**Hand-over after the visit: patrol robot for electrical substations**

The customer makes inspection equipment and sells through dealers to grid operators. He wants a four-wheeled robot that drives fixed routes through a switchyard, stops, and reads gauges and joints with a zoom camera and a thermal camera. Volume is 200 a year. It is a premium product: reliability sells it, but the dealer's margin must survive.

**Getting about**
- 1.1 m/s on gravel and slabs; 50 mm kerbs; loose objects 70 mm high pass underneath
- Ramps of 10 degrees at full speed, banks of 20 degrees slowly
- At most 600 mm wide wherever the cameras point, 1,200 mm high, 110 kg
- Turns round in an aisle 1,000 mm wide

**Looking**
- Endless pan at 60 degrees/s; tilt from -30 to +90 degrees at 30 degrees/s
- Up to 3 kg for each camera; back on a taught view within 0.2 degrees
- A knock on a camera must not break the drives
- Laser scanner with 80 m reach over 190 degrees, for finding its place

**Power and radio**
- 36 V, 5 hours on a charge
- Charges itself at a dock, which is being designed alongside, or by a hand-plugged lead
- The yards have 5.8 GHz radio

**Surroundings and handling**
- IP55, up to 40 °C in the sun
- 300 N down anywhere on a bumper, 300 N up on any grip, 200 N along the robot at the top of whatever carries the scanner
- Emergency stop; it must also stop when it touches something, before it presses hard
- With a flat battery it can be pushed for half an hour
- Dealers change wheels, battery and camera head in the yard with hand tools

The maker has a general metal shop and the usual suppliers: foundries, forges, moulders, extruders, gear cutters, printing bureaus, rubber and board houses.

**Design reasoning**

## What the yard asks of the wheels

I work with 94 kg on 300 mm tyres.

- Slope of 20 degrees: 94 × 9.81 × sin 20° × 0.15 / 4 = 12 Nm a wheel.
- Most that a wheel can use before it slips, at a grip of 0.7 and an even share of the weight: 0.7 × 922 N / 4 × 0.15 = 24 Nm. This also bounds turning on the spot.
- Kerb shock: three times the static load, about 700 N a wheel.

## Turning, and what fits between the wheels

| Choice | Taken | Loses | Why |
|---|---|---|---|
| Steering | Skid steering, four driven wheels | Steered front axle | At 35 degrees of lock the outer corner sweeps a circle of about 1.8 m; the aisle is 1.0 m |
| Wheel drive | Right-angle reducer, motor upright | Straight reducer | Two 128 mm motors leave 38 mm of the 294 mm body. At the full 600 mm width they leave 140 mm, 70 mm for each 40:1 reducer |
| Head drives | Worm | Planetary with brake | A 3.6 degree lead locks itself; no brake to power or fail |
| Scanner | On a mast behind the head, looking backward | Ahead of the head | Some 150 mm more nose brings the turning circle to about 1.1 m |
| Antenna | Low on the mast, tip at 1,062 mm | On top of the mast | 776 + 600 = 1,376 mm |

The wheelbase is 345 mm and the track 408 mm. The bumper corners sweep a circle of 890 mm. The pods reach 260 mm from the pan axis, which leaves 57 mm to the mast.

## Wheel ends

A 200 W, 3000 rpm servo gives 0.64 Nm × 40 × 90% = 23 Nm, with a 45 Nm peak, so it can slip its wheel while the four share the weight evenly. At 75 rpm it reaches 1.18 m/s. Its 0.8 Nm brake holds 32 Nm at the wheel.

The wheel hangs on a stub axle in two 6205 bearings, 20 mm between centres. With 700 N at the wheel and 160 N sideways at the ground, the outer bearing sees about 3 kN against a static rating near 7.8 kN.

The split rim has four studs of its own, with their nuts hidden in the hub. Three M8 bolts therefore release the wheel with the air still in it.

## Stopping without tipping over

I estimate the centre of mass at 265 mm. Locked wheels tip the robot once grip exceeds 172.5 / 265 = 0.65. A stop is therefore a 0.25 g ramp, and the brakes close 0.5 s later. At 15 degrees the ramp needs a grip of 0.53. At 20 degrees it needs 0.63, too close, so above 15 degrees the robot creeps at 0.15 m/s.

The bumpers carry switching edges with 13 mm of overtravel. Full speed needs 1.1² / (2 × 2.45) = 0.25 m to stop; creep needs 5 mm plus reaction. Within 1 m of anything that it has seen, the robot therefore slows to 0.15 m/s.

Backward it always creeps. When it turns on the spot, the limit of 0.15 m/s holds for the bumper corners: 0.15 / 0.445 = 0.34 rad/s, or 9 s for half a turn. With the wheels themselves at 0.15 m/s, the 9 mm that a straight creep needs with its reaction would grow at the corners to 9 × 445 / 204 = 20 mm, more than the overtravel. The slow turn alone is not enough: the leading corner strikes with the end of its switching edge, not with its face, and neither that end nor the tyres' flanks switch.

## The head

One pod sits on each end of a hollow tilt shaft, so the cameras balance about the pan axis and their leads run inside.

| Axis | Needed | Given |
|---|---|---|
| Pan | About 1.3 Nm: 0.3 kg m² brought to 60 degrees/s in 0.25 s | 0.127 Nm × 180 × 40% = 9 Nm peak, 6 Nm rated; 100 degrees/s |
| Tilt | 6 kg × 9.81 × 0.028 = 1.6 Nm for the cameras, plus the pods' own offset and the seals | 12 Nm peak, 8 Nm rated; 75 degrees/s |

Each worm wheel is held between two friction linings: 2 × 0.10 × 4.6 kN × 22 mm = 20 Nm. A push of about 90 N on the outside of a pod slips the pan, with 20 / 0.030 = 670 N on the wheel's teeth; whether these bear it is still to be worked out. The encoder ring sits on the keyed side of the clutch, so a slip loses no position.

Each worm bracket swings about a dowel, to set 0.04 mm of backlash at the tightest tooth. On the pan that is 0.04 / 30 = 0.08 degrees.

## Pieces, materials and processes at 200 a year

| Pieces | Material | Process and what it asks |
|---|---|---|
| Tub, end panels, bulkheads, rim flange | 5052, 3 mm | Laser, brake, weld; bend radius equals thickness |
| Hoods, hatch | 5052, 2 mm | Laser, brake; hood corner seams welded |
| Deck plates; mast plates and web | 6061, 6 and 8 mm | Laser; threads drilled into the web's edges |
| Bumper carriers; steps | S235, 4 mm; acetal | Laser and brake; milling |
| Axle housings, drive rings | 6061 | Turning; bearing seats in one chucking |
| Axles; hubs | 42CrMo4; C45 | Turning; the axle's blind keyway ends in a relief groove |
| Rim halves | S235, 3 mm | Spinning over one mandrel |
| Pedestal, head housing | A356 | Sand casting, as 200 a year does not repay a die; machined seats |
| Pods | 6063 | Extrusion; screw bosses and flange pads come with the section |
| Covers, base plate, worm brackets | 6061 | Milling; bores and dowel holes located together |
| Spindle, tilt shaft | 42CrMo4 | Turning, ground seats |
| Battery box | DC01, 1.5 mm | Laser, brake; corner seams welded |
| Flat seals | EPDM | Cut from sheet |

Bought: motors, reducers, drivers, bearings, worm sets, clutch linings, slip ring, cameras, scanner, tyres, cells, computer, radio, safety relay, switching edges, sonars and fan.

## Energy and heat

The battery is 36 V, 50 Ah: 1,800 Wh, or 360 W for 5 hours. Electronics, head motors and brakes take 9.2 A × 24 V = 221 W, about 245 W through the converter. Level driving adds some 75 W.

About 115 W stays in the body. Fan air at 25 m³/h carries 8 W/K and the skin 5 W/K, so the inside runs 9 K over ambient, an estimated 14 K in full sun.

A separate 1.5 Ah battery feeds the four brakes at 1.2 A for 1.25 hours of pushing.

## Leads, docking and access

An 18-way slip ring carries motor power, 24 V, data and both camera links. Head and mast leads plug into sealed sockets on the hatch, so either comes away from outside. Under the hatch the leads hang in loops, which let it lift.

The dock electrodes sit under the rear bumper on a block 105 mm above the floor. At kerb height it reaches further out than the tyres, so it has to rise over what they climb.

Assembly order:
1. Weld and coat the tub; fit the floor units, all but the brakes' own battery.
2. Lower in the motors with their reducers; bolt the axle cartridges on from outside.
3. Fit the brakes' battery, the drivers, the main battery and the electronics tray.
4. Fit bumpers and wheels.
5. Fit the hoods, with head and mast built on them, then the hatch.

The battery lifts out by two straps once hoods and tray are off.

## Check against the brief

| Target | Verdict |
|---|---|
| 1.1 m/s | Met: 1.18 m/s at rated motor speed |
| 50 mm kerb; 70 mm underneath | Kerb to be tested, since grip decides; underneath met, 82 mm below the screw heads |
| 10 and 20 degrees | Torque met; stability to be tested once the centre of mass is measured, and whether the safety scanner takes the foot of a ramp for an obstacle |
| 600 mm wide, 1,200 mm high | Met: at most 521 mm with the head turned, 1,062 mm |
| 1,000 mm aisle | 890 mm when it turns about its own middle; drift while skidding to be tested |
| 110 kg | Met on estimate: 94 kg; the pieces add up nearer 97 kg |
| Pan and tilt speeds, range | Met; hard stops stand 3 degrees beyond the tilt range. The pods pass only about 10 mm above the head's leads on the hatch, so these must stay tied down |
| 3 kg a camera | Drives met; the camera's bracket bends about 0.3 degrees, which taught views must absorb |
| 0.2 degrees | To be tested: play grows away from the tightest tooth; the robot's own heading error when it stops adds to it, and is to be worked out |
| Knock on a camera | Slip torque to be set and tested; whether the worm wheels' teeth bear it is to be worked out |
| Scanner 80 m, 190 degrees | Met by the bought unit; the scan axis stands 32 mm clear of the mast's edges |
| 36 V, dock and lead; 5.8 GHz | 36 V and lead met; docking and radio reach to be tested, as the mast screens the antenna's lower half |
| 5 hours | To be tested: 40 W remain for turns, slopes and the safety scanner |
| IP55 | To be tested |
| 40 °C | To be tested: 54 °C inside is hard on the cells, which may usually be charged only up to 45 °C; before release the cooling must improve, or charging must wait until they are cooler |
| 300 N on a bumper | Carrier met: 300 × 115 / (72 × 4² / 6) = 180 MPa of 235 where its skirts part, but the front one is to be worked out again with the safety scanner in its middle; nuts in the end panel to be tested |
| 300 N on a grip | About 530 N on each M5 screw; hood sheet to be tested. Lifting the robot by its grips: missed |
| 200 N at the mast top | Mast screws met: 200 × 0.362 / 0.1 / 2 = 360 N each, of some 2 kN that an M4 bears in shear; hood to be tested |
| Emergency stop | Fitted; response to be tested |
| Stop on touch | Missed at full speed, and when turning on the spot, where the edges' ends and the tyres' flanks strike; from a straight creep the estimate is 9 mm of the 13 |
| Half an hour of pushing | Brakes stay open for 1.25 hours; the force to push against four 40:1 reducers is to be tested |
| Yard service | Wheels met by three M8 bolts each, head by four and its plug; the battery needs both hoods off, the slowest job, and the weight to lift, with head and mast on them, is to be worked out |
| Premium cost, reliability | Not costed: the price at 200 a year and the dealer's margin must be worked out before release; life to be tested |

Weak spots I do not accept: driving head-first, only the sonars watch the way ahead, and something low that their beams miss is met at speed. Before release a safety-rated outdoor scanner, set in a gap in the middle of the front switching edge and within the 890 mm circle, must watch the way ahead at that height and stop the robot before it touches.

Turning on the spot, the robot can press on someone beside it without a switch closing. Before release switching edges must also cover the bumpers' ends and the flanks between them, within the 600 mm of width and the 1,000 mm aisle, and still let the wheels come off.

The small handles are not for lifting the robot, yet people will lift it by them. Before release each grip, with its hood sheet and hood screws, must therefore carry half the robot, 97 × 9.81 / 2 = 476 N, with a margin for jerks that is still to be worked out and tested.

The model does not show these changes yet: it still lacks the safety scanner and the gap for it in the front switching edge, and the switching edges on the bumpers' ends and the flanks, and its grips, hood sheet and hood screws are not yet strengthened for lifting. Its control notes also lack the speed limits for backing and for turning on the spot.

design.py (build123d, millimetres) builds the pieces and their assembly, and ends with product, the parts list, where each made piece names the folder of its shop programs. Its other words: bodies: what moves as one, the first standing still; joins: how the copies of a body hold; joints: a tree, each at 0 in the pose drawn; couples: gears, screws, belts and cables; rolls: how it runs on the floor; cables: drawn only; order: each copy with the way it comes from, and how far; show: about six seconds of the product at work; along: threaded on before the wire is fixed; yearly: how many are made in a year; spec: the ratings, loads, sizes and flows of such a product; drives: what moves each axis; tools: tool points with their payload. Part 1 of 5:

FILE: design.py
"""Four-wheeled substation patrol robot: skid-steer chassis, pan-tilt head with two camera pods, lidar mast."""

import math
from functools import cache

from build123d import *


def ring(radius, count, start=0):
    """Places at even steps on a circle."""
    return [polar(radius, start + k * 360 / count) for k in range(count)]


def polar(radius, angle):
    return (radius * math.cos(math.radians(angle)), radius * math.sin(math.radians(angle)))


def corners(x, y):
    return [(x, y), (-x, y), (-x, -y), (x, -y)]


def both_sides(half):
    """An outline from its half on the +y side, which is listed counter-clockwise."""
    return [*half, *((x, -y) for x, y in reversed(half) if y)]


# ---- Threads: ISO 261 pitches (coarse, but M12 x 1.5), ISO 273 medium holes, self-clinching nuts and blind rivet nuts
PITCH = {3: 0.5, 4: 0.7, 5: 0.8, 6: 1, 8: 1.25, 12: 1.5, 16: 2}
CORE = {3: 2.5, 4: 3.3, 5: 4.2, 6: 5, 8: 6.8, 12: 10.5}
CLEAR = {3: 3.4, 4: 4.5, 5: 5.5, 6: 6.6, 8: 9}
CLINCH = {5: (6.4, 8.7, 2), 6: (8.7, 11, 4), 8: (10.5, 12.7, 5.5)}  # hole, body, height
RIVET_NUT = {4: (6, 7, 10.5), 6: (9, 10, 14)}  # body, head, length as set
SINK = 2.24  # ISO 10642 head, in diameters
LEAD = 0.5  # lead-in chamfer of seats and shaft ends
TIGHT = 0.02  # a hole that grips a dowel or a bearing is so much under size
SMALL_THREAD = 6.5  # depth of blind M3 threads
GASKET_T, GASKET_FITTED = 1, 0.8  # rubber under the pods' caps and under panel fittings
SEAL_T, SEAL_FITTED = 1.5, 1.25  # rubber between welded sheets
WASHER_T = 1  # bonded sealing washers
BOND = 0.5  # polyurethane sealant all round a lamp or sonar in the raw bore of its welded tube

# ---- Axes
AXLE_X, AXLE_Z, WHEEL_Y = 172.5, 150, 204
WHEEL_TURN = (160, 347, 20, 75)
SHELL_X, DECK_CENTRE = 22, 185
PAN_X, TILT_Z = SHELL_X - DECK_CENTRE, 563
TILT, TILT_DOWN, TILT_UP = 20, -30, 90

# ---- Tub; heights of its pieces count from the underside of the floor
FLOOR_Z, TUB_T, TUB_H = 85, 3, 228
TUB_X, TUB_Y, TUB_SIDE = 300, 150, 226
TUB_CHAMFER = TUB_SIDE + TUB_Y - TUB_T  # x + y on the inside of the corner facets
FLANGE_Z, FLANGE_LIP = FLOOR_Z + TUB_H, 4
BULKHEAD_X, BULKHEAD_TOP, SHELF_X, SHELF_Y = 116, 250, 140, 122
SHELF_HOLE_X, BOX_SCREW_Y, MOUNT_Y = 131.5, 65, 108
SOCKET_Z, SOCKET_D = 270, 30
LAMP_Y, LAMP_Z, LAMP_X, LAMP_D, LAMP_WALL = 112, 255, 304, 50, 2
PLUG_Y, PLUG_Z, PLUG_D = 116, 274, 16
DRIVER_X, DRIVER_Z, DRIVER_SCREWS = 182, 252, [(0, 40), (0, -40)]
IMU_X, IMU_SCREWS = -150, [(0, 18), (0, -18)]
CONVERTER_AT, CONVERTER_SCREWS = (-250, 25), [(0, 45), (0, -45)]
RESERVE_AT, RESERVE_SCREWS = (-250, -54), [(27, 0), (-27, 0)]
CONTACTOR_X, CONTACTOR_Y, CONTACTOR_SCREWS = 242, 50, [(0, 27), (0, -27)]
CHOPPER_X, CHOPPER_SCREWS = 180, [(0, 45), (0, -45)]
PRECHARGE_SCREWS = [(14, 0), (-14, 0)]
FAN_Z, FAN, FAN_HOLE, FAN_SCREWS = 260, (80, 80, 25), 76, corners(35.75, 35.75)  # 80 mm fan: air comes in under the rear overhang and leaves by the far wall
GRILLE, FILTER_MAT, LOUVRES = (84, 84, 10), (80, 5), (56, 6, 9, 6)  # the mat's diameter and thickness; a louvre's length and height, their pitch and number
DOCK_Z, ELECTRODE_Y, ELECTRODE_STUD, INSULATOR_SCREW = 117, 32, 10, 62  # block and electrodes pass over a 100 mm obstacle, and the dock's sprung pins reach them under the bumper
INSULATOR, ELECTRODE, DOCK_WINDOW = (144, 24, 15), (36, 16, 8), 16
STUD_L, STUD_NUT, LUG_T, LUG_L = 40, (5, 8, 4.7), 1, 20  # a cable lug is clamped between two nuts, with no plastic in its grip

# ---- Bumpers; x counts from the middle of the tub
BUMPER_Z, BUMPER_T, BUMPER_SKIRT, BUMPER_LUG, BUMPER_LUG_H = 152, 4, 25, 64, 24
BUMPER_NOSE, BUMPER_TIP = (383, 122), (345, 243)
BUMPER_BACK = [(332, 235), (332, 162), (303, 148), (303, 76), (310, 70)]
BUMPER_SCREWS_Y, BUMPER_SCREW_Z = (-45, 0, 45), 168
BUMPER_LEAD, BUMPER_LEAD_Z, EDGE_LEAD_D = (322, -132), 136, 5
STEP_H, STEP_R, STEP_EDGE = 28, 14, 4
STEP_OUTLINE = both_sides([(381, 95), (346, 150), (229, 150), (301, 78)])
STEP_SCREWS, STEP_THREAD, STEP_POCKET, STEP_LEAD_D = both_sides([(362, 50), (330, 100)]), 15, (316, 70, 25), 8
EDGE_DEPTH, EDGE_H, EDGE_R = 24, 22, 8

# ---- Shell; x counts from its own middle, heights of a hood from its lower edge
SHELL_Z, HOOD_H, SHELL_T, HOOD_BACK, HOOD_WALL = 318, 80, 2, 115, 40
FACETS = {0: 341, 45: 334.5, -45: 334.5, 90: 195, -90: 195}  # way that each faces: distance of its lower edge
SLOPE = 45
SONARS, SONAR_H, SONAR_D, SONAR_WALL, SONAR_TUBE = [(0, -67), (0, 0), (0, 67), (45, -103), (-45, 103)], 41, 28, 2, 31
HOOD_SCREWS, HOOD_SCREW_H = [(0, -62), (0, 0), (0, 62), (90, -126), (-90, 126)], 14
HANDLE_X, HANDLE_H, HANDLE_SPAN, HANDLE_RISE, HANDLE_D, HANDLE_R = 189, 17, 86, 24, 12, 14
LIGHT_X, LIGHT_H, WEEP_X, WEEP_H = 207, 66, (169, 233), 45
SIDE_TAB, END_TAB, TAB_L = 137, 80, 23
DECK_T, DECK_BOLTS, DECK_HOLE = 6, corners(50, 50), 72
DECK_Z = SHELL_Z + HOOD_H + DECK_T
HATCH_X, HATCH_TOP, HATCH_LOW = 112, 371, 316
HATCH_SEAL, HATCH_SEAL_H, HATCH_SQUEEZE, SQUEEZE = 10, 6, 1.8, 1.5  # section of the hatch's sponge seals; how far they and the corner seals are pressed in
LEDGE_DEPTH, EAR_DEPTH, KNOB_SLOT = SHELL_T + HATCH_SEAL_H - HATCH_SQUEEZE, 10, (10, 7)  # under the shell's outside; the slots let the knobs start while the hatch rests high
KNOB_X, KNOB_H, HATCH_WEEPS = 73, 17, [15 * k - 37.5 for k in range(6)]
KNOB_STUD = 16
STOP_AT, SOCKETS_AT, BUTTONS_AT = (0, 100), [(-37, 88), (37, 88)], [(-75, 102), (75, 102)]
COUPLING, SOCKET_STEM, HATCH_PLUG_H = (23, 3, 10), 14, 16  # M23 x 1 between these heights
RIB_X, RIB_H, RIB_T, RIB_GAP = 99, 14, 3, 3  # under the hatch, beside each seal; how far they end from the flange's tabs

# ---- Wheel end
RING_Y, HOUSING_Y, AXLE_Y, HUB_Y, BEARING_Y, CLIP_Y, SEAL_Y = 135, 142, 141, 180, (145, 165), 180, 184
HOUSING_SCREWS, RING_COUNTERBORE, SERVO_SCREWS = ring(41, 6), (9.5, 6), ring(35, 4, 45)  # 60 mm servo flange: four M5 on 70, pilot 50
RING_PROFILE = [(25.5, 0), (47.5, 0), (48, 0.5), (48, 11.5), (47.5, 12), (29.5, 12), (29, 11.5), (29, 6.5), (25, 6.5), (25, 0.5)]
HOUSING_PROFILE = [(22.5, 0), (28.47, 0), (28.97, 0.5), (28.97, 8), (47.5, 8), (48, 8.5), (48, 15.5), (47.5, 16), (33, 16), (33, 48), (32, 49), (26.5, 49), (26, 48.5),
                   (26, 40.15), (27.5, 40.15), (27.5, 38), (26, 38), (26, 3), (22.5, 3)]  # two 6205 bearings, DIN 472 groove
AXLE_PROFILE = [(7.5, 0), (15.5, 0), (16, 0.5), (16, 4), (12.5, 4), (12.5, 38), (12, 38.5), (9.99, 38.5), (9.99, 67.5), (9.5, 68), (6.5, 68), (6.5, 72), (8, 72), (8, 97), (6.5, 98.5),
                (0, 98.5), (0, 35), (6.75, 32.5), (6.75, 31), (9.6, 31), (9.6, 26), (7, 26), (7, 0.5)]  # the inner keyway runs out in a relief groove
AXLE_THREAD, AXLE_KEY_Z, AXLE_KEYWAY = (72, 98.5), 55, 27
SPACER_PROFILE = [(12.6, 0), (15.7, 0), (16, 0.3), (16, 4.7), (15.7, 5), (12.6, 5)]
HUB_PROFILE = [(10.5, 0), (15.2, 0), (16, 1.5), (16, 13), (54, 13), (54.5, 13.5), (54.5, 20.5), (54, 21), (24, 21), (24, 34), (23, 35), (10.5, 35), (10, 34.5), (10, 0.5)]
KEY, KEY_DEPTH, SMALL_KEY, SMALL_KEY_DEPTH = (6, 16), 3.5, (5, 12), 3  # DIN 6885 A: width, length; depth in the shaft
WHEEL_BOLTS, BOLT_WASHER, RIM_STUDS = ring(43, 3), (8.4, 16, 1.6), ring(47, 5)[1:]
RIM_STUD, RIM_NUT, RIM_NUT_D = (5, 12), (5, 8, 4.7), 11.5  # flush studs fill the small holes; their nuts lie in holes of the hub, out of reach while the wheel is on
RIM_T, RIM_BORE, RIM_R, RIM_INSIDE = 3, 48.5, 8, [(70.9, 3), (73.7, 35), (84, 37)]
BEAD_SEAT = [(85, 34.1), (76.5, 32.5), (75.4, 20)]  # 6 inch rim: 152.4 across at the heels, 5 degrees of taper
VALVE_ANGLE, VALVE_Z, VALVE_D = 100, 16, 9
TYRE_R, TYRE_W, TREAD_GROOVES = 150, 90, (-26, -13, 0, 13, 26)
REDUCER_L, SERVO_SEAT, RATIO = 118, 52, 40

# ---- Battery and electronics
BOX_X, BOX_Y, BOX_T, BOX_EAR, PAD_T, GROMMET_AT = 113, 134, 1.5, 82, 4, (76, 0)
BOX_Z, MOUNT_H = FLOOR_Z + TUB_T + PAD_T, 20
STRAP_X, STRAP_Z, STRAP_W, STRAP_T, STRAP_SLACK = 45, 232, 25, 1.5, 11  # two carrying straps lie in folds on the lid, and lift 40 off it
TRAY_Z, TRAY_T, TRAY_LIP = BULKHEAD_TOP + MOUNT_H, 2, 14
TRAY_UNITS = {"Computer": ((-60, -64), (124, 100, 46)), "Ethernet switch": ((-75, 82), (90, 60, 26)), "Radio": ((25, 82), (90, 60, 22)),
              "Safety relay": ((-65, 20), (100, 45, 45)), "Fuse block": ((70, 14), (110, 50, 30)), "Brake switch": ((99, 61), (50, 34, 26)), "Link splitter": ((99, 99), (50, 34, 22))}  # place, size
BOARD_T, STANDOFF_H = 1.6, 10
CONTROL_AT, CONTROL_BOARD, CONTROL_HOLES = (66, -67), (116, 96), corners(53, 43)
CONTROL_PLUGS = {"supply": (-39, 41), "head stop": (-24, 41), "head": (-7, 41), "lidar": (8.5, 41), "safety": (21.5, 41), "charge": (37.5, 41), "computer": (-52, 24), "switch": (-52, 8),
                 "radio": (-52, -8), "imu": (-52, -24), "front drives": (-36, -42), "front sonars": (-18, -42), "lamps": (0, -42), "rear sonars": (18, -42), "rear drives": (36, -42),
                 "brakes": (52, 28), "battery": (52, 10), "fan": (52, -8), "reserve": (52, -22)}

# ---- Mast; x counts from the plates' edge toward the head, heights from the deck plate
MAST_X, MAST_W, MAST_H, MAST_T, MAST_Y, MAST_CLIP = SHELL_X + 121, 140, 372, 8, 83, 32
MAST_HOLES, MAST_HOLE_D = [(42, 51 + 68 * k) for k in range(5)], 54
WEB_X, WEB_SCREWS, FOOT_SCREWS = 89, (40, 135, 230, 325), (20, 120)
LIDAR_H, LIDAR_SIZE, LIDAR_SCREWS = 191, (148, 150, 180), [(y, z) for y in (-55, 55) for z in (30, 140)]
ANTENNA_X, ANTENNA_H, ANTENNA_L = 68, 58, 600
ANTENNA_ANGLE, ANTENNA_SCREWS = (40, 6, 58), [(-20, 28), (20, 28)]  # legs, thickness and length of its bracket
N_THREAD, N_PITCH, N_STEM, N_PLUG = 15.875, 1.058, 22, (35, 24)  # type N jack, 5/8-24 UNEF; where the lead leaves its right-angle plug, down and out

# ---- Head; x along the tilt axis, front at -y. Heights count from the tilt axis
BARREL_R, HEAD_WALL, HEAD_X, COVER_T = 88, 5, 72, 10
CHIN_Y, BASE_Z, BASE_T, RAIL_Y, RAIL_H = 70, -88, 8, 61, 15
CROWN = (116, 60, 89)
COVER_SCREWS = [polar(79, 10), polar(79, 90), polar(79, 170), (63, -58), (-63, -58)]
COVER_COUNTERBORE, BRACKET_COUNTERBORE = (8, 4), (11.5, 6)
COVER_DOWELS, COVER_PIN_DEPTH, BOSS_D, BOSS_L = [polar(79, 140), polar(79, 335)], 7, 12, 17
COVER_BOSS, COVER_BORES = (58, 10), (47 - TIGHT, 12, 40)  # 6005 bearing and its seal
BASE_SCREWS, PAN_HUB_SCREWS, SPINDLE_SCREWS, SLIP_RING_SCREWS = corners(42, 65.5), ring(42, 4, 45), ring(29, 4, 45), ring(17.5, 3)
BASE_DOWELS, DOWEL_L, BASE_PLAY = [(s * 58, s * BASE_SCREWS[0][1]) for s in (1, -1)], 16, 0.05  # the base plate is pinned to the housing, and lies between the covers
PEDESTAL, PEDESTAL_CLIP, PEDESTAL_D, PEDESTAL_H, PEDESTAL_ROOM = (140, 150, 10), 20, 104, 55.5, 86
PEDESTAL_DECK, PEDESTAL_PAD, PEDESTAL_GLANDS, PEDESTAL_GLAND_H = (34, 42), 56, (-11, 11), 22
DRAIN_D, DRAIN_L = 4, 14  # lets rain out of the pedestal's cup
SPINDLE_Z, PAN_HUB_Z, PAN_BEARINGS_Z, PAN_WHEEL_Z = -126, -106, (-96, -79), -49
SPINDLE_PROFILE = [(11.75, 0), (22.47, 0), (22.97, 0.5), (22.97, 9), (34.5, 9), (35, 9.5), (35, 16.5), (34.5, 17), (21, 17), (21, 28.5), (20.4, 30), (17.5, 30), (17.5, 60), (17, 60.5),
                   (12.49, 60.5), (12.49, 82), (12, 82.5), (11.35, 82.5), (11.35, 85.5), (12.5, 85.5), (12.5, 96), (11.5, 97), (7.5, 97), (7, 96.5), (7, 33), (11.25, 33), (11.25, 0.5)]
SPINDLE_THREAD, SPINDLE_KEY_Z = (85.5, 97), 66.5
PAN_HUB_PROFILE = [(31.5, 0), (35.5, 0), (36, 0.5), (36, 4), (47.5, 4), (48, 4.5), (48, 10), (35.97, 10), (35.97, 42.5), (35.47, 43), (28, 43), (28, 41),
                   (30.99, 41), (30.99, 10), (32.5, 10), (32.5, 7.85), (30.99, 7.85), (30.99, 0.5)]  # two 6007 bearings, DIN 472 groove
PAN_SPACER_PROFILE = [(17.6, 0), (21, 0), (21, 2.7), (20.7, 3), (17.6, 3)]
POD_JOURNAL = [(12.49, 74), (12.2, 74.5), (10.99, 74.5), (10.99, 112.5), (10.5, 113), (7.25, 113), (6.75, 112.5), (6.75, 8), (0, 5.5)]  # the cable slot joins the two bores
TILT_SHAFT_PROFILE = [*((r, -x) for r, x in reversed(POD_JOURNAL)), (12.49, -62), (13.7, -62), (14, -61.7), (14, 18), (15, 19), (15, 27), (14, 28), (12.49, 28), *POD_JOURNAL]  # 6005 bearings slide on
TILT_CLIPS, CLIP_T, CLIP_GROOVE = (49, 59.8), 1.2, (23.9, 1.3)  # DIN 471: behind the clutch, and behind the bearing's shim
TILT_GROOVES = (TILT_CLIPS[0] + CLIP_T - CLIP_GROOVE[1], TILT_CLIPS[1])  # each clip lies against the flank that its load presses it to
TILT_SHIM = (25.04, 35, 1)  # DIN 988, chosen to leave the shaft 0.05 of end play at most
TILT_THREAD, TILT_KEY_X, POD_KEY_X, CABLE_SLOT, SLOT_FLOOR, FINGER_X = (18, 28), 43.5, 87, (-9, 50, 10), -3.5, -54
STOP_R, STOP_D, STOP_DEPTH, STOP_TIGHT, OVERRUN = 38, 10, 8, 0.03, 3  # hard stops, so many degrees beyond the range
STOP_ANGLES = [90 + end + way * (OVERRUN + math.degrees(math.asin(STOP_D / STOP_R))) for end, way in ((TILT_DOWN, -1), (TILT_UP, 1))]
FINGER_ROOT, FINGER_L = 7, 50  # the finger reaches past the stop pins, so that these stand 16 from the sensors' faces
LIMIT_R, LIMIT_LEAD = FINGER_ROOT + FINGER_L + 2, 6.5  # a sensor switches so many degrees before the finger is in front of it
HEAD_BOARD_X, HEAD_BOARD, HEAD_BOARD_HOLES, HEAD_STANDOFF = -54.5, (33, 112), [(0, 51), (0, -51), (-11.5, -6)], 14
HEAD_PLUGS = {"pan motor": (-11.5, -40), "limit 1": (-11.5, -25), "camera 1": (-11.5, 14), "camera 2": (-11.5, 24), "limit 2": (-11.5, 38),
              "tilt encoder": (11.5, -9), "pan encoder": (11.5, 4), "supply": (11, 19), "tilt motor": (11.5, 37)}

# ---- Worm drive of both head axes. x along the worm, y away from the wheel, z toward the motor
MODULE, WORM_D, WORM_LEAD, HELIX, BACKLASH, FACE = 1, 16, 3.15, 3.6, 0.04, 10
PAN_TEETH, TILT_TEETH = 60, 80  # catalogue sets of a throated wheel and a ground worm, which bears along a line; the mesh is packed with polyglycol worm gear grease
PITCH_R = {teeth: MODULE * teeth / 2 / math.cos(math.radians(HELIX)) for teeth in (PAN_TEETH, TILT_TEETH)}
PAN_CENTRES, TILT_CENTRES = (round(r + WORM_D / 2, 2) for r in PITCH_R.values())
WORM_SEAT, CHEEK_X, CHEEK_T, CHEEK_R, SPINE, BELT_CENTRES = 39, 27, 7, 14, (10, 20), 45.9
WORM_PROFILE = [(4, -11), (7.5, -11), (9, -9.5), (9, 9.5), (7.5, 11), (6, 11), (6, 26.5), (4, 26.5)]
WORM_SHAFT_PROFILE = [(0, -34), (3.5, -34), (4, -33.5), (4, -26.5), (5.8, -26.5), (5.8, -11), (4, -11), (4, 50.5), (3.5, 51), (0, 51)]
WORM_PIN, WORM_PIN_Z, SHIM = (3, 12), 18, 0.5  # the shims at both bearings are chosen to leave no end play
# Slip clutch: a disc spring presses the wheel between two linings with 4.6 kN. The hub is keyed and the pressure plate sits on its flats, so no torque reaches spring or nut.
CLUTCH_BORE, WHEEL_BORE, HUB_FLATS, LINING, PLATE_T, PLATE_PLAY = 25, 34, 30, (34.2, 54, 1), 2, 0.15
CLUTCH_FLANGE = [(13, -16), (20.5, -16), (21, -15.5), (21, -8), (27, -8), (27, -6)]
CLUTCH_KEY, DISC_FITTED, LOCK_NUT_H = (6, 10), 2.4, 9  # DIN 2093 B 50, 3.4 high when free; it lies free until its nut is run up
TILT_RECESS = (56, 6.5)  # lining, plate and spring lie in the tilt wheel, so that the nut clears the pan motor
MOTOR_TRAVEL = (-2, 1)  # the motor slides in to take the belt, and out to tighten it
BRACKET_SCREWS, RETAINER_SCREWS, MOTOR_SCREWS = [(-20, 13), (20, 13)], [(15.5, 7), (15.5, -7)], corners(15.5, 15.5)  # NEMA 17 face
# Each bracket swings about one dowel, its screws in slots: the centres are set from outside within 0.35 each way, to 0.04 of backlash at the wheel's tightest tooth
BRACKET_DOWELS, BRACKET_PIN_DEPTH, BRACKET_SLOT = [(-29, 8)], 10, (6.7, CLEAR[5])
PULLEY_X, PULLEYS, SET_SCREW_X, WORM_FLAT, WORM_FLAT_START = 38, (9.7, 30.05), 48.5, 3.5, 44.5  # GT2, 16 and 48 teeth
READER_R, READER_SCREWS = 38, [(6, 9), (6, -9)]

# ---- Pods; y along the line of sight, z from the window's middle
POD_X, POD_Z, POD_R, POD_WALL, POD_SIDE, POD_KEEL = 153, 12, 64, 3, -28, (37, -62)
POD_FRONT, POD_REAR, VISOR, POD_PAD, POD_GROOVE = -120, 86, 17, 56, (3, 1.5)
POD_END = POD_REAR - GASKET_FITTED
POD_PORTS, PORT_D = [(50, 23), (-50, 23), (-44, -40), (44, -40)], 9
FACE_Y, FACE_T, CAP_T, CAP_EDGE = -118, 10, 10, 3
WINDOW_D, GLASS_D, GLASS_BORE, GLASS_T, GLASS_SEAT, WINDOW_SCREWS = 72, 78, 78.4, 4, 5.6, ring(43.5, 6, 90)
POD_FLANGE_X, POD_FLANGE_T, POD_FLANGE_SCREWS = 83.5, 5.5, corners(22, 6)  # 1.5 from the cover
POD_FLANGE_PROFILE = [(11.3, -9), (14.2, -9), (15, -8), (15, 0), (28.5, 0), (29, 0.5), (29, POD_FLANGE_T), (15.97, POD_FLANGE_T), (15.97, 13.5), (15.47, 14),
                      (12.49, 14), (12.49, 29.2), (12.19, 29.5), (11.3, 29.5), (11, 29.2), (11, -8.7)]  # the lip seal runs on its hub; the keyway slits its sleeve
COLLAR, COLLAR_X, COLLAR_SLIT, COLLAR_SCREW = (25, 45, 12), 107, 1.5, (5, 17.5)  # it shuts the sleeve on the shaft; its screw faces the pod's open back
BEZEL_PROFILE = [(24, 0), (38.7, 0), (39, 0.3), (39, 3.7), (38.7, 4), (23.1, 4), (23.1, 2), (21, 2)]
SLED_T, SLED_BEND, SLED_Z, SLED_THREAD, SLED_SCREWS, CAMERA_SCREWS = 5, 6.5, -32, 6.2, [(-18, -8), (18, -8)], [(0, -55), (0, 5)]


# ======== Features that many pieces share

UPWARD = (Align.CENTER, Align.CENTER, Align.MIN)
DOWNWARD = (Align.CENTER, Align.CENTER, Align.MAX)
POINT = 0.3  # length of a 118 degree drill point, in diameters


def section(profile):
    """A half section (r, z), to be revolved about z."""
    return Face(Wire.make_polygon([(r, 0, z) for r, z in profile]))


def drilled_depth(size, depth):
    """How deep the tap drill goes at its full diameter for a blind thread."""
    return depth + 2 * PITCH[size]


class Bore(BasePartObject):
    """A hole down from each place, plain or with a countersink (its diameter) or a counterbore (diameter, depth)."""

    def __init__(self, d, depth, sink=0, counterbore=None, point=False):
        mouth = [(sink / 2, 0), (d / 2, (d - sink) / 2)] if sink else [(d / 2, 0)]
        if counterbore:
            mouth = [(counterbore[0] / 2, 0), (counterbore[0] / 2, -counterbore[1]), (d / 2, -counterbore[1])]
        super().__init__(Solid.revolve(section([(0, 0), *mouth, (d / 2, -depth), (0, -depth - POINT * d * point)]), 360, Axis.Z), mode=Mode.SUBTRACT)


class BlindThread(BasePartObject):
    """A blind tapped hole down from each place."""

    def __init__(self, size, depth):
        core, end = CORE[size] / 2, drilled_depth(size, depth)
        profile = [(0, 0), (size / 2, 0), (size / 2, -depth), (core, -depth), (core, -end), (0, -end - 2 * POINT * core)]
        super().__init__(Solid.revolve(section(profile), 360, Axis.Z), mode=Mode.SUBTRACT)


def fold(sheet, a, b, angle, t, radius=None):
    """Adds a bend of that inner radius, or of t, along the edge a-b of the sheet that lies on that plane, metal to the left of the edge.
    Gives the flange's plane: x along the edge from its middle toward a, y out of the bend."""
    start, end = sheet.from_local_coords(a), sheet.from_local_coords(b)
    edge, half = Plane((start + end) / 2, start - end, sheet.z_dir), (end - start).length / 2
    radius = radius or t
    centre = edge.from_local_coords((0, 0, t + radius if angle > 0 else -radius))
    axis = Axis(centre, edge.x_dir * math.copysign(1, angle))
    cut = Face(Wire.make_polygon([edge.from_local_coords((x, 0, z)) for x, z in ((-half, 0), (half, 0), (half, t), (-half, t))]))
    revolve(cut, axis, abs(angle))
    return Plane(centre + (edge.origin - centre).rotate(axis, abs(angle)), edge.x_dir, edge.z_dir.rotate(axis, abs(angle)))


def leg(sheet, width, length, t):
    """Adds a plain flange on the plane that fold gave."""
    extrude(sheet * Face.make_rect(width, length).moved(Location((0, length / 2))), t)


def setback(angle, radius):
    return radius * math.tan(math.radians(angle / 2))


def facing(point, way, across=None):
    """A place whose z points that way."""
    return Plane(point, across, way).location if across else Plane(origin=point, z_dir=way).location


def on_slope(facet, along, height, depth=0):
    """A place on a 45 degree facet of the shell, z outward, y up the slope."""
    return Rot(0, 0, facet) * facing((FACETS[facet] - height, along, height), (1, 0, 1), (0, 1, 0)) * Pos(0, 0, -depth)


def on_corner(side, y, z, depth=0):
    """A place on a corner facet of the tub's +x end, z outward."""
    return facing((TUB_CHAMFER + TUB_T * math.sqrt(2) - y, side * y, z), (1, side, 0), (-side, 1, 0)) * Pos(0, 0, -depth)


FLIP = Rot(180, 0, 0)


# ======== Standard parts


def hex_socket(z, across, depth):
    extrude(Plane.XY.offset(z) * six_sided(across), -depth, mode=Mode.SUBTRACT)


def six_sided(across):
    return Face(Wire.make_polygon(ring(across / math.sqrt(3), 6)))


def shank(d, length):
    return [(0, -length), (0.38 * d, -length), (d / 2, 0.12 * d - length)]


@cache
def make_cap_screw(d, length):
    """ISO 4762"""
    head, key = {3: (5.5, 2.5), 4: (7, 3), 5: (8.5, 4), 6: (10, 5), 8: (13, 6)}[d]
    with BuildPart() as screw:
        revolve(section([*shank(d, length), (d / 2, 0), (head / 2, 0), (head / 2, 0.9 * d), (0.45 * head, d), (0, d)]), Axis.Z)
        hex_socket(d, key, 0.55 * d)
    return screw.part


@cache
def make_button_screw(d, length):
    """ISO 7380"""
    head, key, high = {3: (5.7, 2, 1.65), 4: (7.6, 2.5, 2.2), 5: (9.5, 3, 2.75), 6: (10.5, 4, 3.3)}[d]
    with BuildPart() as screw:
        with BuildSketch(Plane.XZ):
            with BuildLine():
                Polyline((0.6 * key, high), (0, high), *shank(d, length), (d / 2, 0), (head / 2, 0), (head / 2, 0.15 * high))
                RadiusArc((head / 2, 0.15 * high), (0.6 * key, high), -0.7 * head)
            make_face()
        revolve(axis=Axis.Z)
        hex_socket(high, key, 0.6 * high)
    return screw.part


@cache
def make_sunk_screw(d, length):
    """ISO 10642"""
    with BuildPart() as screw:
        revolve(section([*shank(d, length), (d / 2, (1 - SINK) * d / 2), (SINK * d / 2, 0), (0, 0)]), Axis.Z)
        hex_socket(0, {3: 2, 4: 2.5, 5: 3}[d], 0.44 * d)
    return screw.part


@cache
def make_set_screw(d, length):
    """ISO 4026"""
    with BuildPart() as screw:
        revolve(section([*shank(d, length), (d / 2, 0), (0, 0)]), Axis.Z)
        hex_socket(0, d / 2, 0.49 * d)
    return screw.part


def hexagon(across, low, high):
    """Adds a hexagon with its corners turned off."""
    r, edge = across / math.sqrt(3), min(0.06 * across, (high - low) / 4)
    turned = Solid.revolve(section([(0, low), (0.48 * across, low), (r + 0.01, low + edge), (r + 0.01, high - edge), (0.48 * across, high), (0, high)]), 360, Axis.Z)
    add(Solid.extrude(Plane.XY.offset(low) * six_sided(across), (0, 0, high - low)) & turned)


@cache
def make_wheel_bolt():
    """ISO 4017 M8 x 16"""
    with BuildPart() as bolt:
        revolve(section([*shank(8, 16), (4, 0), (0, 0)]), Axis.Z)
        hexagon(13, 0, 5.3)
    return bolt.part


@cache
def make_nut(d, across, high, collar=0):
    with BuildPart() as nut:
        hexagon(across, 0, high)
        if collar:
            revolve(section([(0, high), (0.47 * across, high), (0.4 * across, high + collar), (0, high + collar)]), Axis.Z)
        Cylinder(d / 2, high + collar, align=UPWARD, mode=Mode.SUBTRACT)
    return nut.part


@cache
def make_sleeve(bore, outside, length, edge=0):
    """Washers, bearing rings, standoffs, windows and the like, standing on z = 0."""
    with BuildPart() as sleeve:
        Cylinder(outside / 2, length, align=UPWARD)
        if bore:
            Cylinder(bore / 2, length, align=UPWARD, mode=Mode.SUBTRACT)
        if edge:
            chamfer(sleeve.edges().filter_by(GeomType.CIRCLE), edge)
    return sleeve.part


BEARINGS = {"608": (8, 12.5, 22, 7), "6005": (25, 32, 47, 12), "6205": (25, 33.6, 52, 15), "6007": (35, 43.5, 62, 14)}  # bore, inner ring, outside, width


def make_inner_ring(name):
    bore, land, _, width = BEARINGS[name]
    return make_sleeve(bore, land, width, 0.3)


@cache
def make_outer_ring(name):
    """With the balls and seals, which lie a little behind the faces."""
    _, land, outside, width = BEARINGS[name]
    r, lip, rim = outside / 2, land / 2 + 0.05, outside / 2 - 0.22 * (outside - land) * 0.7
    with BuildPart() as outer:
        revolve(section([(lip, 0.3), (rim, 0.3), (rim, 0), (r - 0.3, 0), (r, 0.3), (r, width - 0.3), (r - 0.3, width), (rim, width), (rim, width - 0.3), (lip, width - 0.3)]), Axis.Z)
    return outer.part


@cache
def make_lip_seal(shaft, outside, width=7):
    """DIN 3760 A"""
    r, big = shaft / 2, outside / 2
    with BuildPart() as seal:
        revolve(section([(big - 0.4, 0), (big, 0.8), (big, width), (r + 0.8, width), (r, 2), (r + 1.5, 0.8), (r + 2.2, width - 1.8), (big - 1.8, width - 1.8), (big - 1.8, 0)]), Axis.Z)
    return seal.part


@cache
def make_circlip(bore):
    """DIN 472, as it lies in its groove."""
    with BuildPart() as clip:
        with BuildSketch():
            Circle(bore / 2 + 1.5)
            Circle(bore / 2 - 3, mode=Mode.SUBTRACT)
            with Locations((bore / 2, 0)):
                Rectangle(12, 10, mode=Mode.SUBTRACT)
        extrude(amount=2)
    return clip.part


@cache
def make_shaft_circlip():
    """DIN 471 for a 25 mm shaft, as it lies in its groove."""
    with BuildPart() as clip:
        with BuildSketch():
            Circle(CLIP_GROOVE[0] / 2 + 3)
            Circle(CLIP_GROOVE[0] / 2, mode=Mode.SUBTRACT)
            with Locations((-CLIP_GROOVE[0] / 2, 0)):
                Rectangle(8, 3, mode=Mode.SUBTRACT)
        extrude(amount=CLIP_T)
    return clip.part


@cache
def make_key(width, length):
    """DIN 6885 A: along x, standing on z = 0."""
    with BuildPart() as key:
        with BuildSketch():
            SlotOverall(length, width)
        extrude(amount=width)
    return key.part


@cache
def make_dowel(d, length):
    """ISO 2338"""
    return make_sleeve(0, d, length, d / 10)


@cache
def make_clinch_nut(d):
    hole, body, high = CLINCH[d]
    with BuildPart() as nut:
        revolve(section([(d / 2, -0.9), (hole / 2, -0.9), (hole / 2, 0), (body / 2, 0), (body / 2, high), (d / 2, high)]), Axis.Z)
    return nut.part


@cache
def make_rivet_nut(d):
    """As set in 3 mm sheet, its thin head on z = 0."""
    body, head, length = RIVET_NUT[d]
    r, bulge, back = body / 2, body / 2 + 1, -TUB_T - 1.5
    with BuildPart() as nut:
        revolve(section([(d / 2, -length), (r, -length), (r, back), (bulge, back), (bulge, -TUB_T), (r, -TUB_T), (r, 0), (head / 2, 0), (head / 2, 0.5), (d / 2 + 0.3, 0.5), (d / 2 + 0.3, back), (d / 2, back)]), Axis.Z)
    return nut.part


@cache
def make_clinch_stud(d, length):
    """Its head lies flush on z = 0."""
    with BuildPart() as stud:
        revolve(section([(0, 0), (d / 2, 0), *((r, -z) for r, z in reversed(shank(d, length)))]), Axis.Z)
    return stud.part


@cache
def make_o_ring(bore, cord):
    with BuildPart() as seal:
        Torus((bore + cord) / 2, cord / 2)
    return seal.part


@cache
def make_gland(thread, across, high, bore):
    """Cable gland, its thread toward -z."""
    r = 0.56 * across
    with BuildPart() as gland:
        revolve(section([(0, -8), (thread / 2, -8), (thread / 2, 5.5), (r, 5.5), (r, 0.75 * high), (0.7 * r, high), (0, high)]), Axis.Z)
        hexagon(across, 0, 3.5)
        Cylinder(bore / 2, 2 * high + 16, mode=Mode.SUBTRACT)
    return gland.part


@cache
def make_turned(*profile):
    """Round bought fittings, from their half section."""
    with BuildPart() as fitting:
        revolve(section(profile), Axis.Z)
    return fitting.part


@cache
def make_hex_standoff():
    with BuildPart() as post:
        hexagon(5.5, 0, HEAD_STANDOFF)
        revolve(section([*shank(3, 6), (1.5, 0), (0, 0)]), Axis.Z)
        with Locations((0, 0, HEAD_STANDOFF)):
            Bore(3, 7)
    return post.part


# ======== Tub: 3 mm aluminium, TIG welded


def wheel_frame(x, side, z=AXLE_Z):
    """On an axle's line at the middle of the robot: z outward, y up."""
    return facing((x, 0, z), (0, side, 0), (-side, 0, 0))


FLOOR_SCREWS = {"IMU": [(IMU_X + x, y) for x, y in IMU_SCREWS], "Converter": [(CONVERTER_AT[0] + x, CONVERTER_AT[1] + y) for x, y in CONVERTER_SCREWS],
                "Contactor": [(CONTACTOR_X + x, side * CONTACTOR_Y + y) for side in (-1, 1) for x, y in CONTACTOR_SCREWS], "Chopper": [(CHOPPER_X + x, y) for x, y in CHOPPER_SCREWS],
                "Precharge unit": [(CONTACTOR_X + x, y) for x, y in PRECHARGE_SCREWS], "Reserve battery": [(RESERVE_AT[0] + x, RESERVE_AT[1] + y) for x, y in RESERVE_SCREWS]}
AIRWAYS = INLET, OUTLET = [facing((TUB_X, 0, FAN_Z), (1, 0, 0), (0, 1, 0)), facing((0, TUB_Y, FAN_Z), (0, 1, 0), (-1, 0, 0))]  # z outward, y up
END_Y = TUB_CHAMFER - (TUB_X - TUB_T)  # half the width of an end's middle facet, inside


@cache
def make_tub():
    flat = TUB_Y - 2 * TUB_T
    half = [(TUB_X, END_Y + 1), (TUB_X + END_Y - flat + 2, flat - 1), (TUB_SIDE, flat - 1), (TUB_SIDE, flat)]
    with BuildPart() as tub:
        with BuildSketch():
            Polygon(*both_sides([*half, *((-x, y) for x, y in reversed(half))]), align=None)
            with Locations(*sum(FLOOR_SCREWS.values(), [])):
                Circle(CLEAR[4] / 2, mode=Mode.SUBTRACT)
        extrude(amount=TUB_T)
        for side in (1, -1):
            wall = fold(Plane.XY, (side * TUB_SIDE, side * flat), (-side * TUB_SIDE, side * flat), 90, TUB_T)
            leg(wall, 2 * TUB_SIDE, TUB_H - 2 * TUB_T, TUB_T)
            for end in (1, -1):
                with Locations(wheel_frame(end * AXLE_X, side, AXLE_Z - FLOOR_Z) * Pos(0, 0, TUB_Y)):
                    Bore(58.4, TUB_T)
                    with Locations(*HOUSING_SCREWS):
                        Bore(CLEAR[6], TUB_T)
                with Locations(wheel_frame(end * DRIVER_X, side, DRIVER_Z - FLOOR_Z) * Pos(0, 0, TUB_Y)), Locations(*DRIVER_SCREWS):
                    Bore(CLEAR[4], TUB_T)
        with Locations(facing((0, -TUB_Y, SOCKET_Z - FLOOR_Z), (0, -1, 0))):
            Bore(SOCKET_D + 0.4, TUB_T)
        with Locations(Pos(0, 0, -FLOOR_Z) * OUTLET):
            Bore(FAN_HOLE, TUB_T)
            with Locations(*FAN_SCREWS):
                Bore(CLEAR[4], TUB_T)
    return tub.part


END_PLANE = Plane((TUB_X, 0, 0), (0, -1, 0), (-1, 0, 0))
FRONT_GLAND_Y = 112


@cache
def make_end_panel(rear):
    """Drawn at the +x end. The front one carries the lamps, the rear one the charging electrodes and the fan."""
    flat, high = END_Y - setback(45, TUB_T), TUB_H - TUB_T
    wing = (TUB_Y - TUB_T - END_Y) * math.sqrt(2) - setback(45, TUB_T)
    with BuildPart() as panel:
        with BuildSketch(END_PLANE):
            with Locations((0, TUB_T + high / 2)):
                Rectangle(2 * flat, high)
            with Locations(*[(y, BUMPER_SCREW_Z - FLOOR_Z) for y in BUMPER_SCREWS_Y]):
                Circle(CLINCH[6][0] / 2, mode=Mode.SUBTRACT)
            if rear:
                with Locations((0, DOCK_Z - FLOOR_Z)):
                    with Locations(*INSULATOR_SCREWS):
                        Circle(CLINCH[5][0] / 2, mode=Mode.SUBTRACT)
                    with Locations((ELECTRODE_Y, 0), (-ELECTRODE_Y, 0)):
                        SlotCenterToCenter(2 * ELECTRODE_STUD, DOCK_WINDOW, mode=Mode.SUBTRACT)
        extrude(amount=TUB_T)
        for a, b in (((flat, TUB_T), (flat, TUB_H)), ((-flat, TUB_H), (-flat, TUB_T))):
            leg(fold(END_PLANE, a, b, 45, TUB_T), high, wing, TUB_T)
        if rear:
            with Locations(on_corner(-1, PLUG_Y, PLUG_Z - FLOOR_Z)):
                Bore(PLUG_D + 0.3, TUB_T)
            with Locations(Pos(0, 0, -FLOOR_Z) * INLET):
                Bore(FAN_HOLE, TUB_T)
                with Locations(*FAN_SCREWS):
                    Bore(CLEAR[4], TUB_T)
        else:
            with Locations(*[on_corner(side, LAMP_Y, LAMP_Z - FLOOR_Z) for side in (1, -1)]):
                Bore(18, TUB_T)
            with Locations(on_corner(-1, FRONT_GLAND_Y, BUMPER_LEAD_Z - FLOOR_Z)):
                Bore(12.3, TUB_T)
    return panel.part


@cache
def make_mitred_tube(outside, wall, length):
    """Along z, square at z = length, mitred 45 degrees through the origin with its long side at -y."""
    with BuildPart() as tube:
        with BuildSketch(Plane.XY.offset(-outside)):
            Circle(outside / 2)
            Circle(outside / 2 - wall, mode=Mode.SUBTRACT)
        extrude(amount=length + outside)
        split(bisect_by=Plane(origin=(0, 0, 0), z_dir=(0, -1, 1)))
    return tube.part


LAMP_ROOT = TUB_CHAMFER + TUB_T * math.sqrt(2) - LAMP_Y
LAMP_TUBE = round(LAMP_X - LAMP_ROOT)


def make_lamp():
    """Its bezel on the mouth of its tube, z = 0."""
    r = LAMP_D / 2 - LAMP_WALL - BOND
    return make_turned((0, -12), (r, -12), (r, 0), (LAMP_D / 2, 0), (LAMP_D / 2, 2), (22, 3), (12, 5), (0, 5.5))


def make_lamp_tube():
    return make_mitred_tube(LAMP_D, LAMP_WALL, LAMP_TUBE)


BULKHEAD_PLANE = Plane((BULKHEAD_X, 0, 0), (0, 1, 0), (1, 0, 0))


@cache
def make_bulkhead():
    half, top = TUB_Y - TUB_T, BULKHEAD_TOP - FLOOR_Z - 2 * TUB_T
    side = [(half - 5, TUB_T), (half, TUB_T + 5), (half, top - 4), (SHELF_Y, top - 4), (SHELF_Y, top)]
    with BuildPart() as bulkhead:
        with BuildSketch(BULKHEAD_PLANE):
            Polygon(*side, *((-y, z) for y, z in reversed(side)), align=None)
            with Locations((0, top / 2)), GridLocations(92, 0, 3, 1):
                Circle(35, mode=Mode.SUBTRACT)
        extrude(amount=TUB_T)
        leg(fold(BULKHEAD_PLANE, (SHELF_Y, top), (-SHELF_Y, top), 90, TUB_T), 2 * SHELF_Y, SHELF_X - BULKHEAD_X - 2 * TUB_T, TUB_T)
        with Locations(*[(SHELF_HOLE_X, s * y, BULKHEAD_TOP - FLOOR_Z) for s in (1, -1) for y in (BOX_SCREW_Y, MOUNT_Y)]):
            Bore(CLINCH[5][0], TUB_T)
    return bulkhead.part


def tab_root(facet):
    """Where a tab's bend starts so that the tab's gasket lies against the inside of the shell."""
    return FACETS[facet] + SHELL_Z - (FLANGE_Z + 2 * TUB_T) - (TAB_DEPTH + 2 * TUB_T) * math.sqrt(2)


TAB_DEPTH = SHELL_T + SEAL_FITTED
TAB_H = FLANGE_Z + 2 * TUB_T - SHELL_Z + (2 * TUB_T + TAB_L / 2 + TAB_DEPTH) / math.sqrt(2)  # height of the shell over a tab's middle


@cache
def make_tub_flange():
    """The rim of the tub, with four tabs for the shell. Drawn about the shell's middle, underside at z = 0."""
    x, y, clip = FACETS[0] - 2, FACETS[90] - 2, round(FACETS[45] * math.sqrt(2)) - 3
    tx, ty, slot = tab_root(0), tab_root(90), TUB_T
    quarter = [(tx, END_TAB), (tx - slot, END_TAB), (tx - slot, END_TAB + slot), (x, END_TAB + slot), (x, clip - x), (clip - y, y),
               (SIDE_TAB + slot, y), (SIDE_TAB + slot, ty - slot), (SIDE_TAB, ty - slot), (SIDE_TAB, ty)]
    ox, oy, oc = TUB_X - TUB_T - FLANGE_LIP, TUB_Y - TUB_T - FLANGE_LIP, TUB_CHAMFER - 6
    with BuildPart() as flange:
        with BuildSketch():
            Polygon(*both_sides([*quarter, *((-a, b) for a, b in reversed(quarter))]), align=None)
            with Locations((-SHELL_X, 0)):
                Polygon(*both_sides([(ox, oc - ox), (oc - oy, oy), (oy - oc, oy), (-ox, oc - ox)]), align=None, mode=Mode.SUBTRACT)
        extrude(amount=TUB_T)
        for s in (1, -1):
            leg(fold(Plane.XY, (s * tx, -s * END_TAB), (s * tx, s * END_TAB), 180 - SLOPE, TUB_T), 2 * END_TAB, TAB_L, TUB_T)
            leg(fold(Plane.XY, (s * SIDE_TAB, s * ty), (-s * SIDE_TAB, s * ty), 180 - SLOPE, TUB_T), 2 * SIDE_TAB, TAB_L, TUB_T)
        with Locations((0, 0, SHELL_Z - FLANGE_Z)), PolarLocations(0, 2):
            with Locations(*[on_slope(facet, along, HOOD_SCREW_H, TAB_DEPTH) for facet, along in HOOD_SCREWS]):
                Bore(RIVET_NUT[4][0], TUB_T)
            with Locations(*[on_slope(90, s * KNOB_X, KNOB_H, TAB_DEPTH) for s in (1, -1)]):
                Bore(RIVET_NUT[6][0], TUB_T)
    return flange.part


@cache
def make_tab_gasket(end):
    """For an end tab or a side tab of the flange: x along it, y up the slope."""
    screws = {s * along for facet, along in HOOD_SCREWS if (facet == 0) == end for s in (1, -1)}
    holes = [(x, HOOD_SCREW_H, RIVET_NUT[4][1] + 1) for x in sorted(screws)] + [(s * KNOB_X, KNOB_H, RIVET_NUT[6][1] + 1) for s in (1, -1) if not end]
    with BuildPart() as gasket:
        with BuildSketch():
            Rectangle(2 * (END_TAB if end else SIDE_TAB), TAB_L)
            for x, height, d in holes:
                with Locations((x, (height - TAB_H) * math.sqrt(2))):
                    Circle(d / 2, mode=Mode.SUBTRACT)
        extrude(amount=SEAL_T)
    return gasket.part


@cache
def make_fan():
    with BuildPart() as fan:
        with BuildSketch():
            RectangleRounded(*FAN[:2], 4)
            Circle(FAN_HOLE / 2, mode=Mode.SUBTRACT)
            with Locations(*FAN_SCREWS):
                Circle(CLEAR[4] / 2, mode=Mode.SUBTRACT)
        extrude(amount=FAN[2])
        Cylinder(16, FAN[2], align=UPWARD)
        with Locations((0, 0, FAN[2])), PolarLocations(27, 4):
            Box(24, 3, 3, align=DOWNWARD)
        with Locations((0, 0, 11)), PolarLocations(25, 7):
            Box(22, 18, 1.2, rotation=(55, 0, 0))
    return fan.part


@cache
def make_grille():
    """Against the wall with z = 0; its louvres slope down and out."""
    length, high, pitch, count = LOUVRES
    with BuildPart() as grille:
        Box(*GRILLE, align=UPWARD)
        fillet(grille.edges().filter_by(Axis.Z), 4)
        with Locations(FLIP):
            Bore(*FILTER_MAT)
            with Locations(*FAN_SCREWS):
                Bore(4, UNIT_THREAD)
        with BuildSketch(Plane.XY.offset(FILTER_MAT[1])):
            with GridLocations(0, pitch, 1, count):
                Rectangle(length, high)
        extrude(amount=GRILLE[2], dir=(0, -1, 1), mode=Mode.SUBTRACT)
    return grille.part


# ======== Bumpers, drawn at the +x end

WING = Vector(*BUMPER_TIP) - Vector(*BUMPER_NOSE)
WING_OUT = Vector(WING.Y, -WING.X).normalized()


@cache
def make_bumper_carrier():
    """Top face at z = 0."""
    plate, inset, along = Plane.XY.offset(-BUMPER_T), 2 * BUMPER_T, WING.normalized()
    nose = (BUMPER_NOSE[0] - inset, BUMPER_NOSE[1] - 3)
    root, tip = (tuple(Vector(*p) - WING_OUT * inset + along * s)[:2] for p, s in ((BUMPER_NOSE, 3), (BUMPER_TIP, 0)))
    lug = (TUB_X + inset, BUMPER_LUG)
    skirt = BUMPER_SKIRT - inset
    with BuildPart() as carrier:
        with BuildSketch(plate):
            Polygon(*both_sides([nose, root, tip, *BUMPER_BACK, (BUMPER_BACK[-1][0], BUMPER_LUG), lug]), align=None)
            with Locations(*STEP_SCREWS):
                Circle(CLEAR[5] / 2, mode=Mode.SUBTRACT)
            with Locations(BUMPER_LEAD):
                Circle(5, mode=Mode.SUBTRACT)
        extrude(amount=BUMPER_T)
        for a, b in (((nose[0], -nose[1]), nose), (root, tip), ((tip[0], -tip[1]), (root[0], -root[1]))):
            leg(fold(plate, a, b, -90, BUMPER_T), math.dist(a, b), skirt, BUMPER_T)
        leg(fold(plate, lug, (lug[0], -lug[1]), 90, BUMPER_T), 2 * BUMPER_LUG, BUMPER_LUG_H - BUMPER_T, BUMPER_T)
        with Locations(*[facing((TUB_X + BUMPER_T, y, BUMPER_SCREW_Z - BUMPER_Z), (1, 0, 0)) for y in BUMPER_SCREWS_Y]):
            Bore(CLEAR[6], BUMPER_T)
        with Locations(Pos(0, 0, -BUMPER_Z) * EDGE_LEAD):
            Bore(EDGE_LEAD_D, BUMPER_T)
    return carrier.part

EDGE_LEAD = Pos(0, 0, BUMPER_LEAD_Z) * facing(tuple(Vector(BUMPER_NOSE[0], -BUMPER_NOSE[1]) + Vector(WING.X, -WING.Y) * 0.25), (WING_OUT.X, -WING_OUT.Y, 0))


def step_plan():
    with BuildSketch() as plan:
        Polygon(*STEP_OUTLINE, align=None)
        fillet(plan.vertices().filter_by(lambda v: v.X > 340), STEP_R)
        fillet(plan.vertices().filter_by(lambda v: v.X < 240), STEP_EDGE + 1)
        fillet(plan.vertices().filter_by(lambda v: abs(v.Y) < 80), STEP_EDGE + 2)
    return plan.sketch


def step_pocket():
    """Room for the carrier's lug and its screws."""
    with BuildSketch() as pocket:
        with Locations((STEP_POCKET[0] - 12, 0)):
            RectangleRounded(24, 2 * STEP_POCKET[1], 6)
    return pocket.sketch


@cache
def make_bumper_step():
    """Underside at z = 0."""
    with BuildPart() as step:
        extrude(step_plan(), STEP_H)
        fillet(step.edges().group_by(Axis.Z)[-1], STEP_EDGE)
        extrude(step_pocket(), STEP_POCKET[2], mode=Mode.SUBTRACT)
        with Locations(*[Pos(*p) * FLIP for p in STEP_SCREWS]):
            BlindThread(5, STEP_THREAD)
        with Locations((*BUMPER_LEAD, STEP_H)):
            Bore(STEP_LEAD_D, STEP_H)
    return step.part


@cache
def make_safety_edge():
    """Hollow rubber switching strip, mitred round the carrier. Top at z = 0."""
    turn = math.atan2(-WING.X, WING.Y)
    nose = (BUMPER_NOSE[0] + EDGE_DEPTH, BUMPER_NOSE[1] + EDGE_DEPTH * math.tan(turn / 2))
    tip = tuple(Vector(*BUMPER_TIP) + WING_OUT * EDGE_DEPTH)[:2]
    back = [BUMPER_TIP, BUMPER_NOSE]
    with BuildPart() as strip:
        with BuildSketch():
            Polygon(nose, tip, *back, *((x, -y) for x, y in reversed([nose, tip, *back])), align=None)
        extrude(amount=-EDGE_H)
        outer = lambda e: e.center().X > BUMPER_NOSE[0] + 1 or (Vector(e.center().X, abs(e.center().Y)) - Vector(*BUMPER_NOSE)).dot(WING_OUT) > EDGE_DEPTH - 1
        fillet(strip.edges().filter_by(Axis.Z, reverse=True).filter_by(outer), EDGE_R)
    return strip.part


@cache
def make_insulator():
    """Against its gasket with z = 0; a screw stands on either side of each window in the panel."""
    with BuildPart() as block:
        Box(*INSULATOR, align=UPWARD)
        with Locations((0, 0, INSULATOR[2])):
            with Locations(*INSULATOR_HOLES):
                Bore(CLEAR[5], INSULATOR[2])
            with Locations(*INSULATOR_SCREWS):
                Bore(CLEAR[5], INSULATOR[2], sink=SINK * 5)
    return block.part


@cache
def make_dock_gasket():
    with BuildPart() as gasket:
        with BuildSketch():
            Rectangle(*INSULATOR[:2])
            with Locations(*INSULATOR_SCREWS):
                Circle(CLEAR[5] / 2, mode=Mode.SUBTRACT)
            with Locations((ELECTRODE_Y, 0), (-ELECTRODE_Y, 0)):
                SlotCenterToCenter(2 * ELECTRODE_STUD, DOCK_WINDOW, mode=Mode.SUBTRACT)
        extrude(amount=SEAL_T)
    return gasket.part


INSULATOR_HOLES = [(s * ELECTRODE_Y + k * ELECTRODE_STUD, 0) for s in (-1, 1) for k in (-1, 1)]
INSULATOR_SCREWS = [(s * INSULATOR_SCREW, 0) for s in (-1, 0, 1)]
ELECTRODE_THREADS = [(k * ELECTRODE_STUD, 0) for k in (-1, 1)]


@cache
def make_cable_lug():
    """DIN 46234 for M5: its ring on z = 0, its barrel toward -y."""
    with BuildPart() as lug:
        Cylinder(5, LUG_T, align=UPWARD)
        Box(5, LUG_L, LUG_T, align=(Align.CENTER, Align.MAX, Align.MIN))
        with Locations(facing((0, -LUG_L, 3), (0, 1, 0))):
            Cylinder(2.8, 9, align=UPWARD)
        Cylinder(2.65, LUG_T, align=UPWARD, mode=Mode.SUBTRACT)
    return lug.part


@cache
def make_electrode():
    with BuildPart() as electrode:
        with BuildSketch():
            RectangleRounded(*ELECTRODE[:2], 3)
            with Locations(*ELECTRODE_THREADS):
                Circle(2.5, mode=Mode.SUBTRACT)
        extrude(amount=ELECTRODE[2])
    return electrode.part


# ======== Shell: 2 mm aluminium

HOOD_TOP = Plane.XY.offset(HOOD_H - SHELL_T)


def over_tab(gap, depth):
    """The (y, height) of a point on the shell's flank, so far up the slope from the end of a side tab and so far under the outside."""
    along = TAB_H + (TAB_L / 2 + gap) / math.sqrt(2)
    return FACETS[90] - along - depth / math.sqrt(2), along - depth / math.sqrt(2)


def hood_plan(inset):
    """The corners of a hood at that distance inside its lower edge, counter-clockwise from the -y side."""
    x, y, clip = FACETS[0] - inset, FACETS[90] - inset, (FACETS[45] - inset) * math.sqrt(2)
    return [(clip - y, -y), (x, x - clip), (x, clip - x), (clip - y, y)]
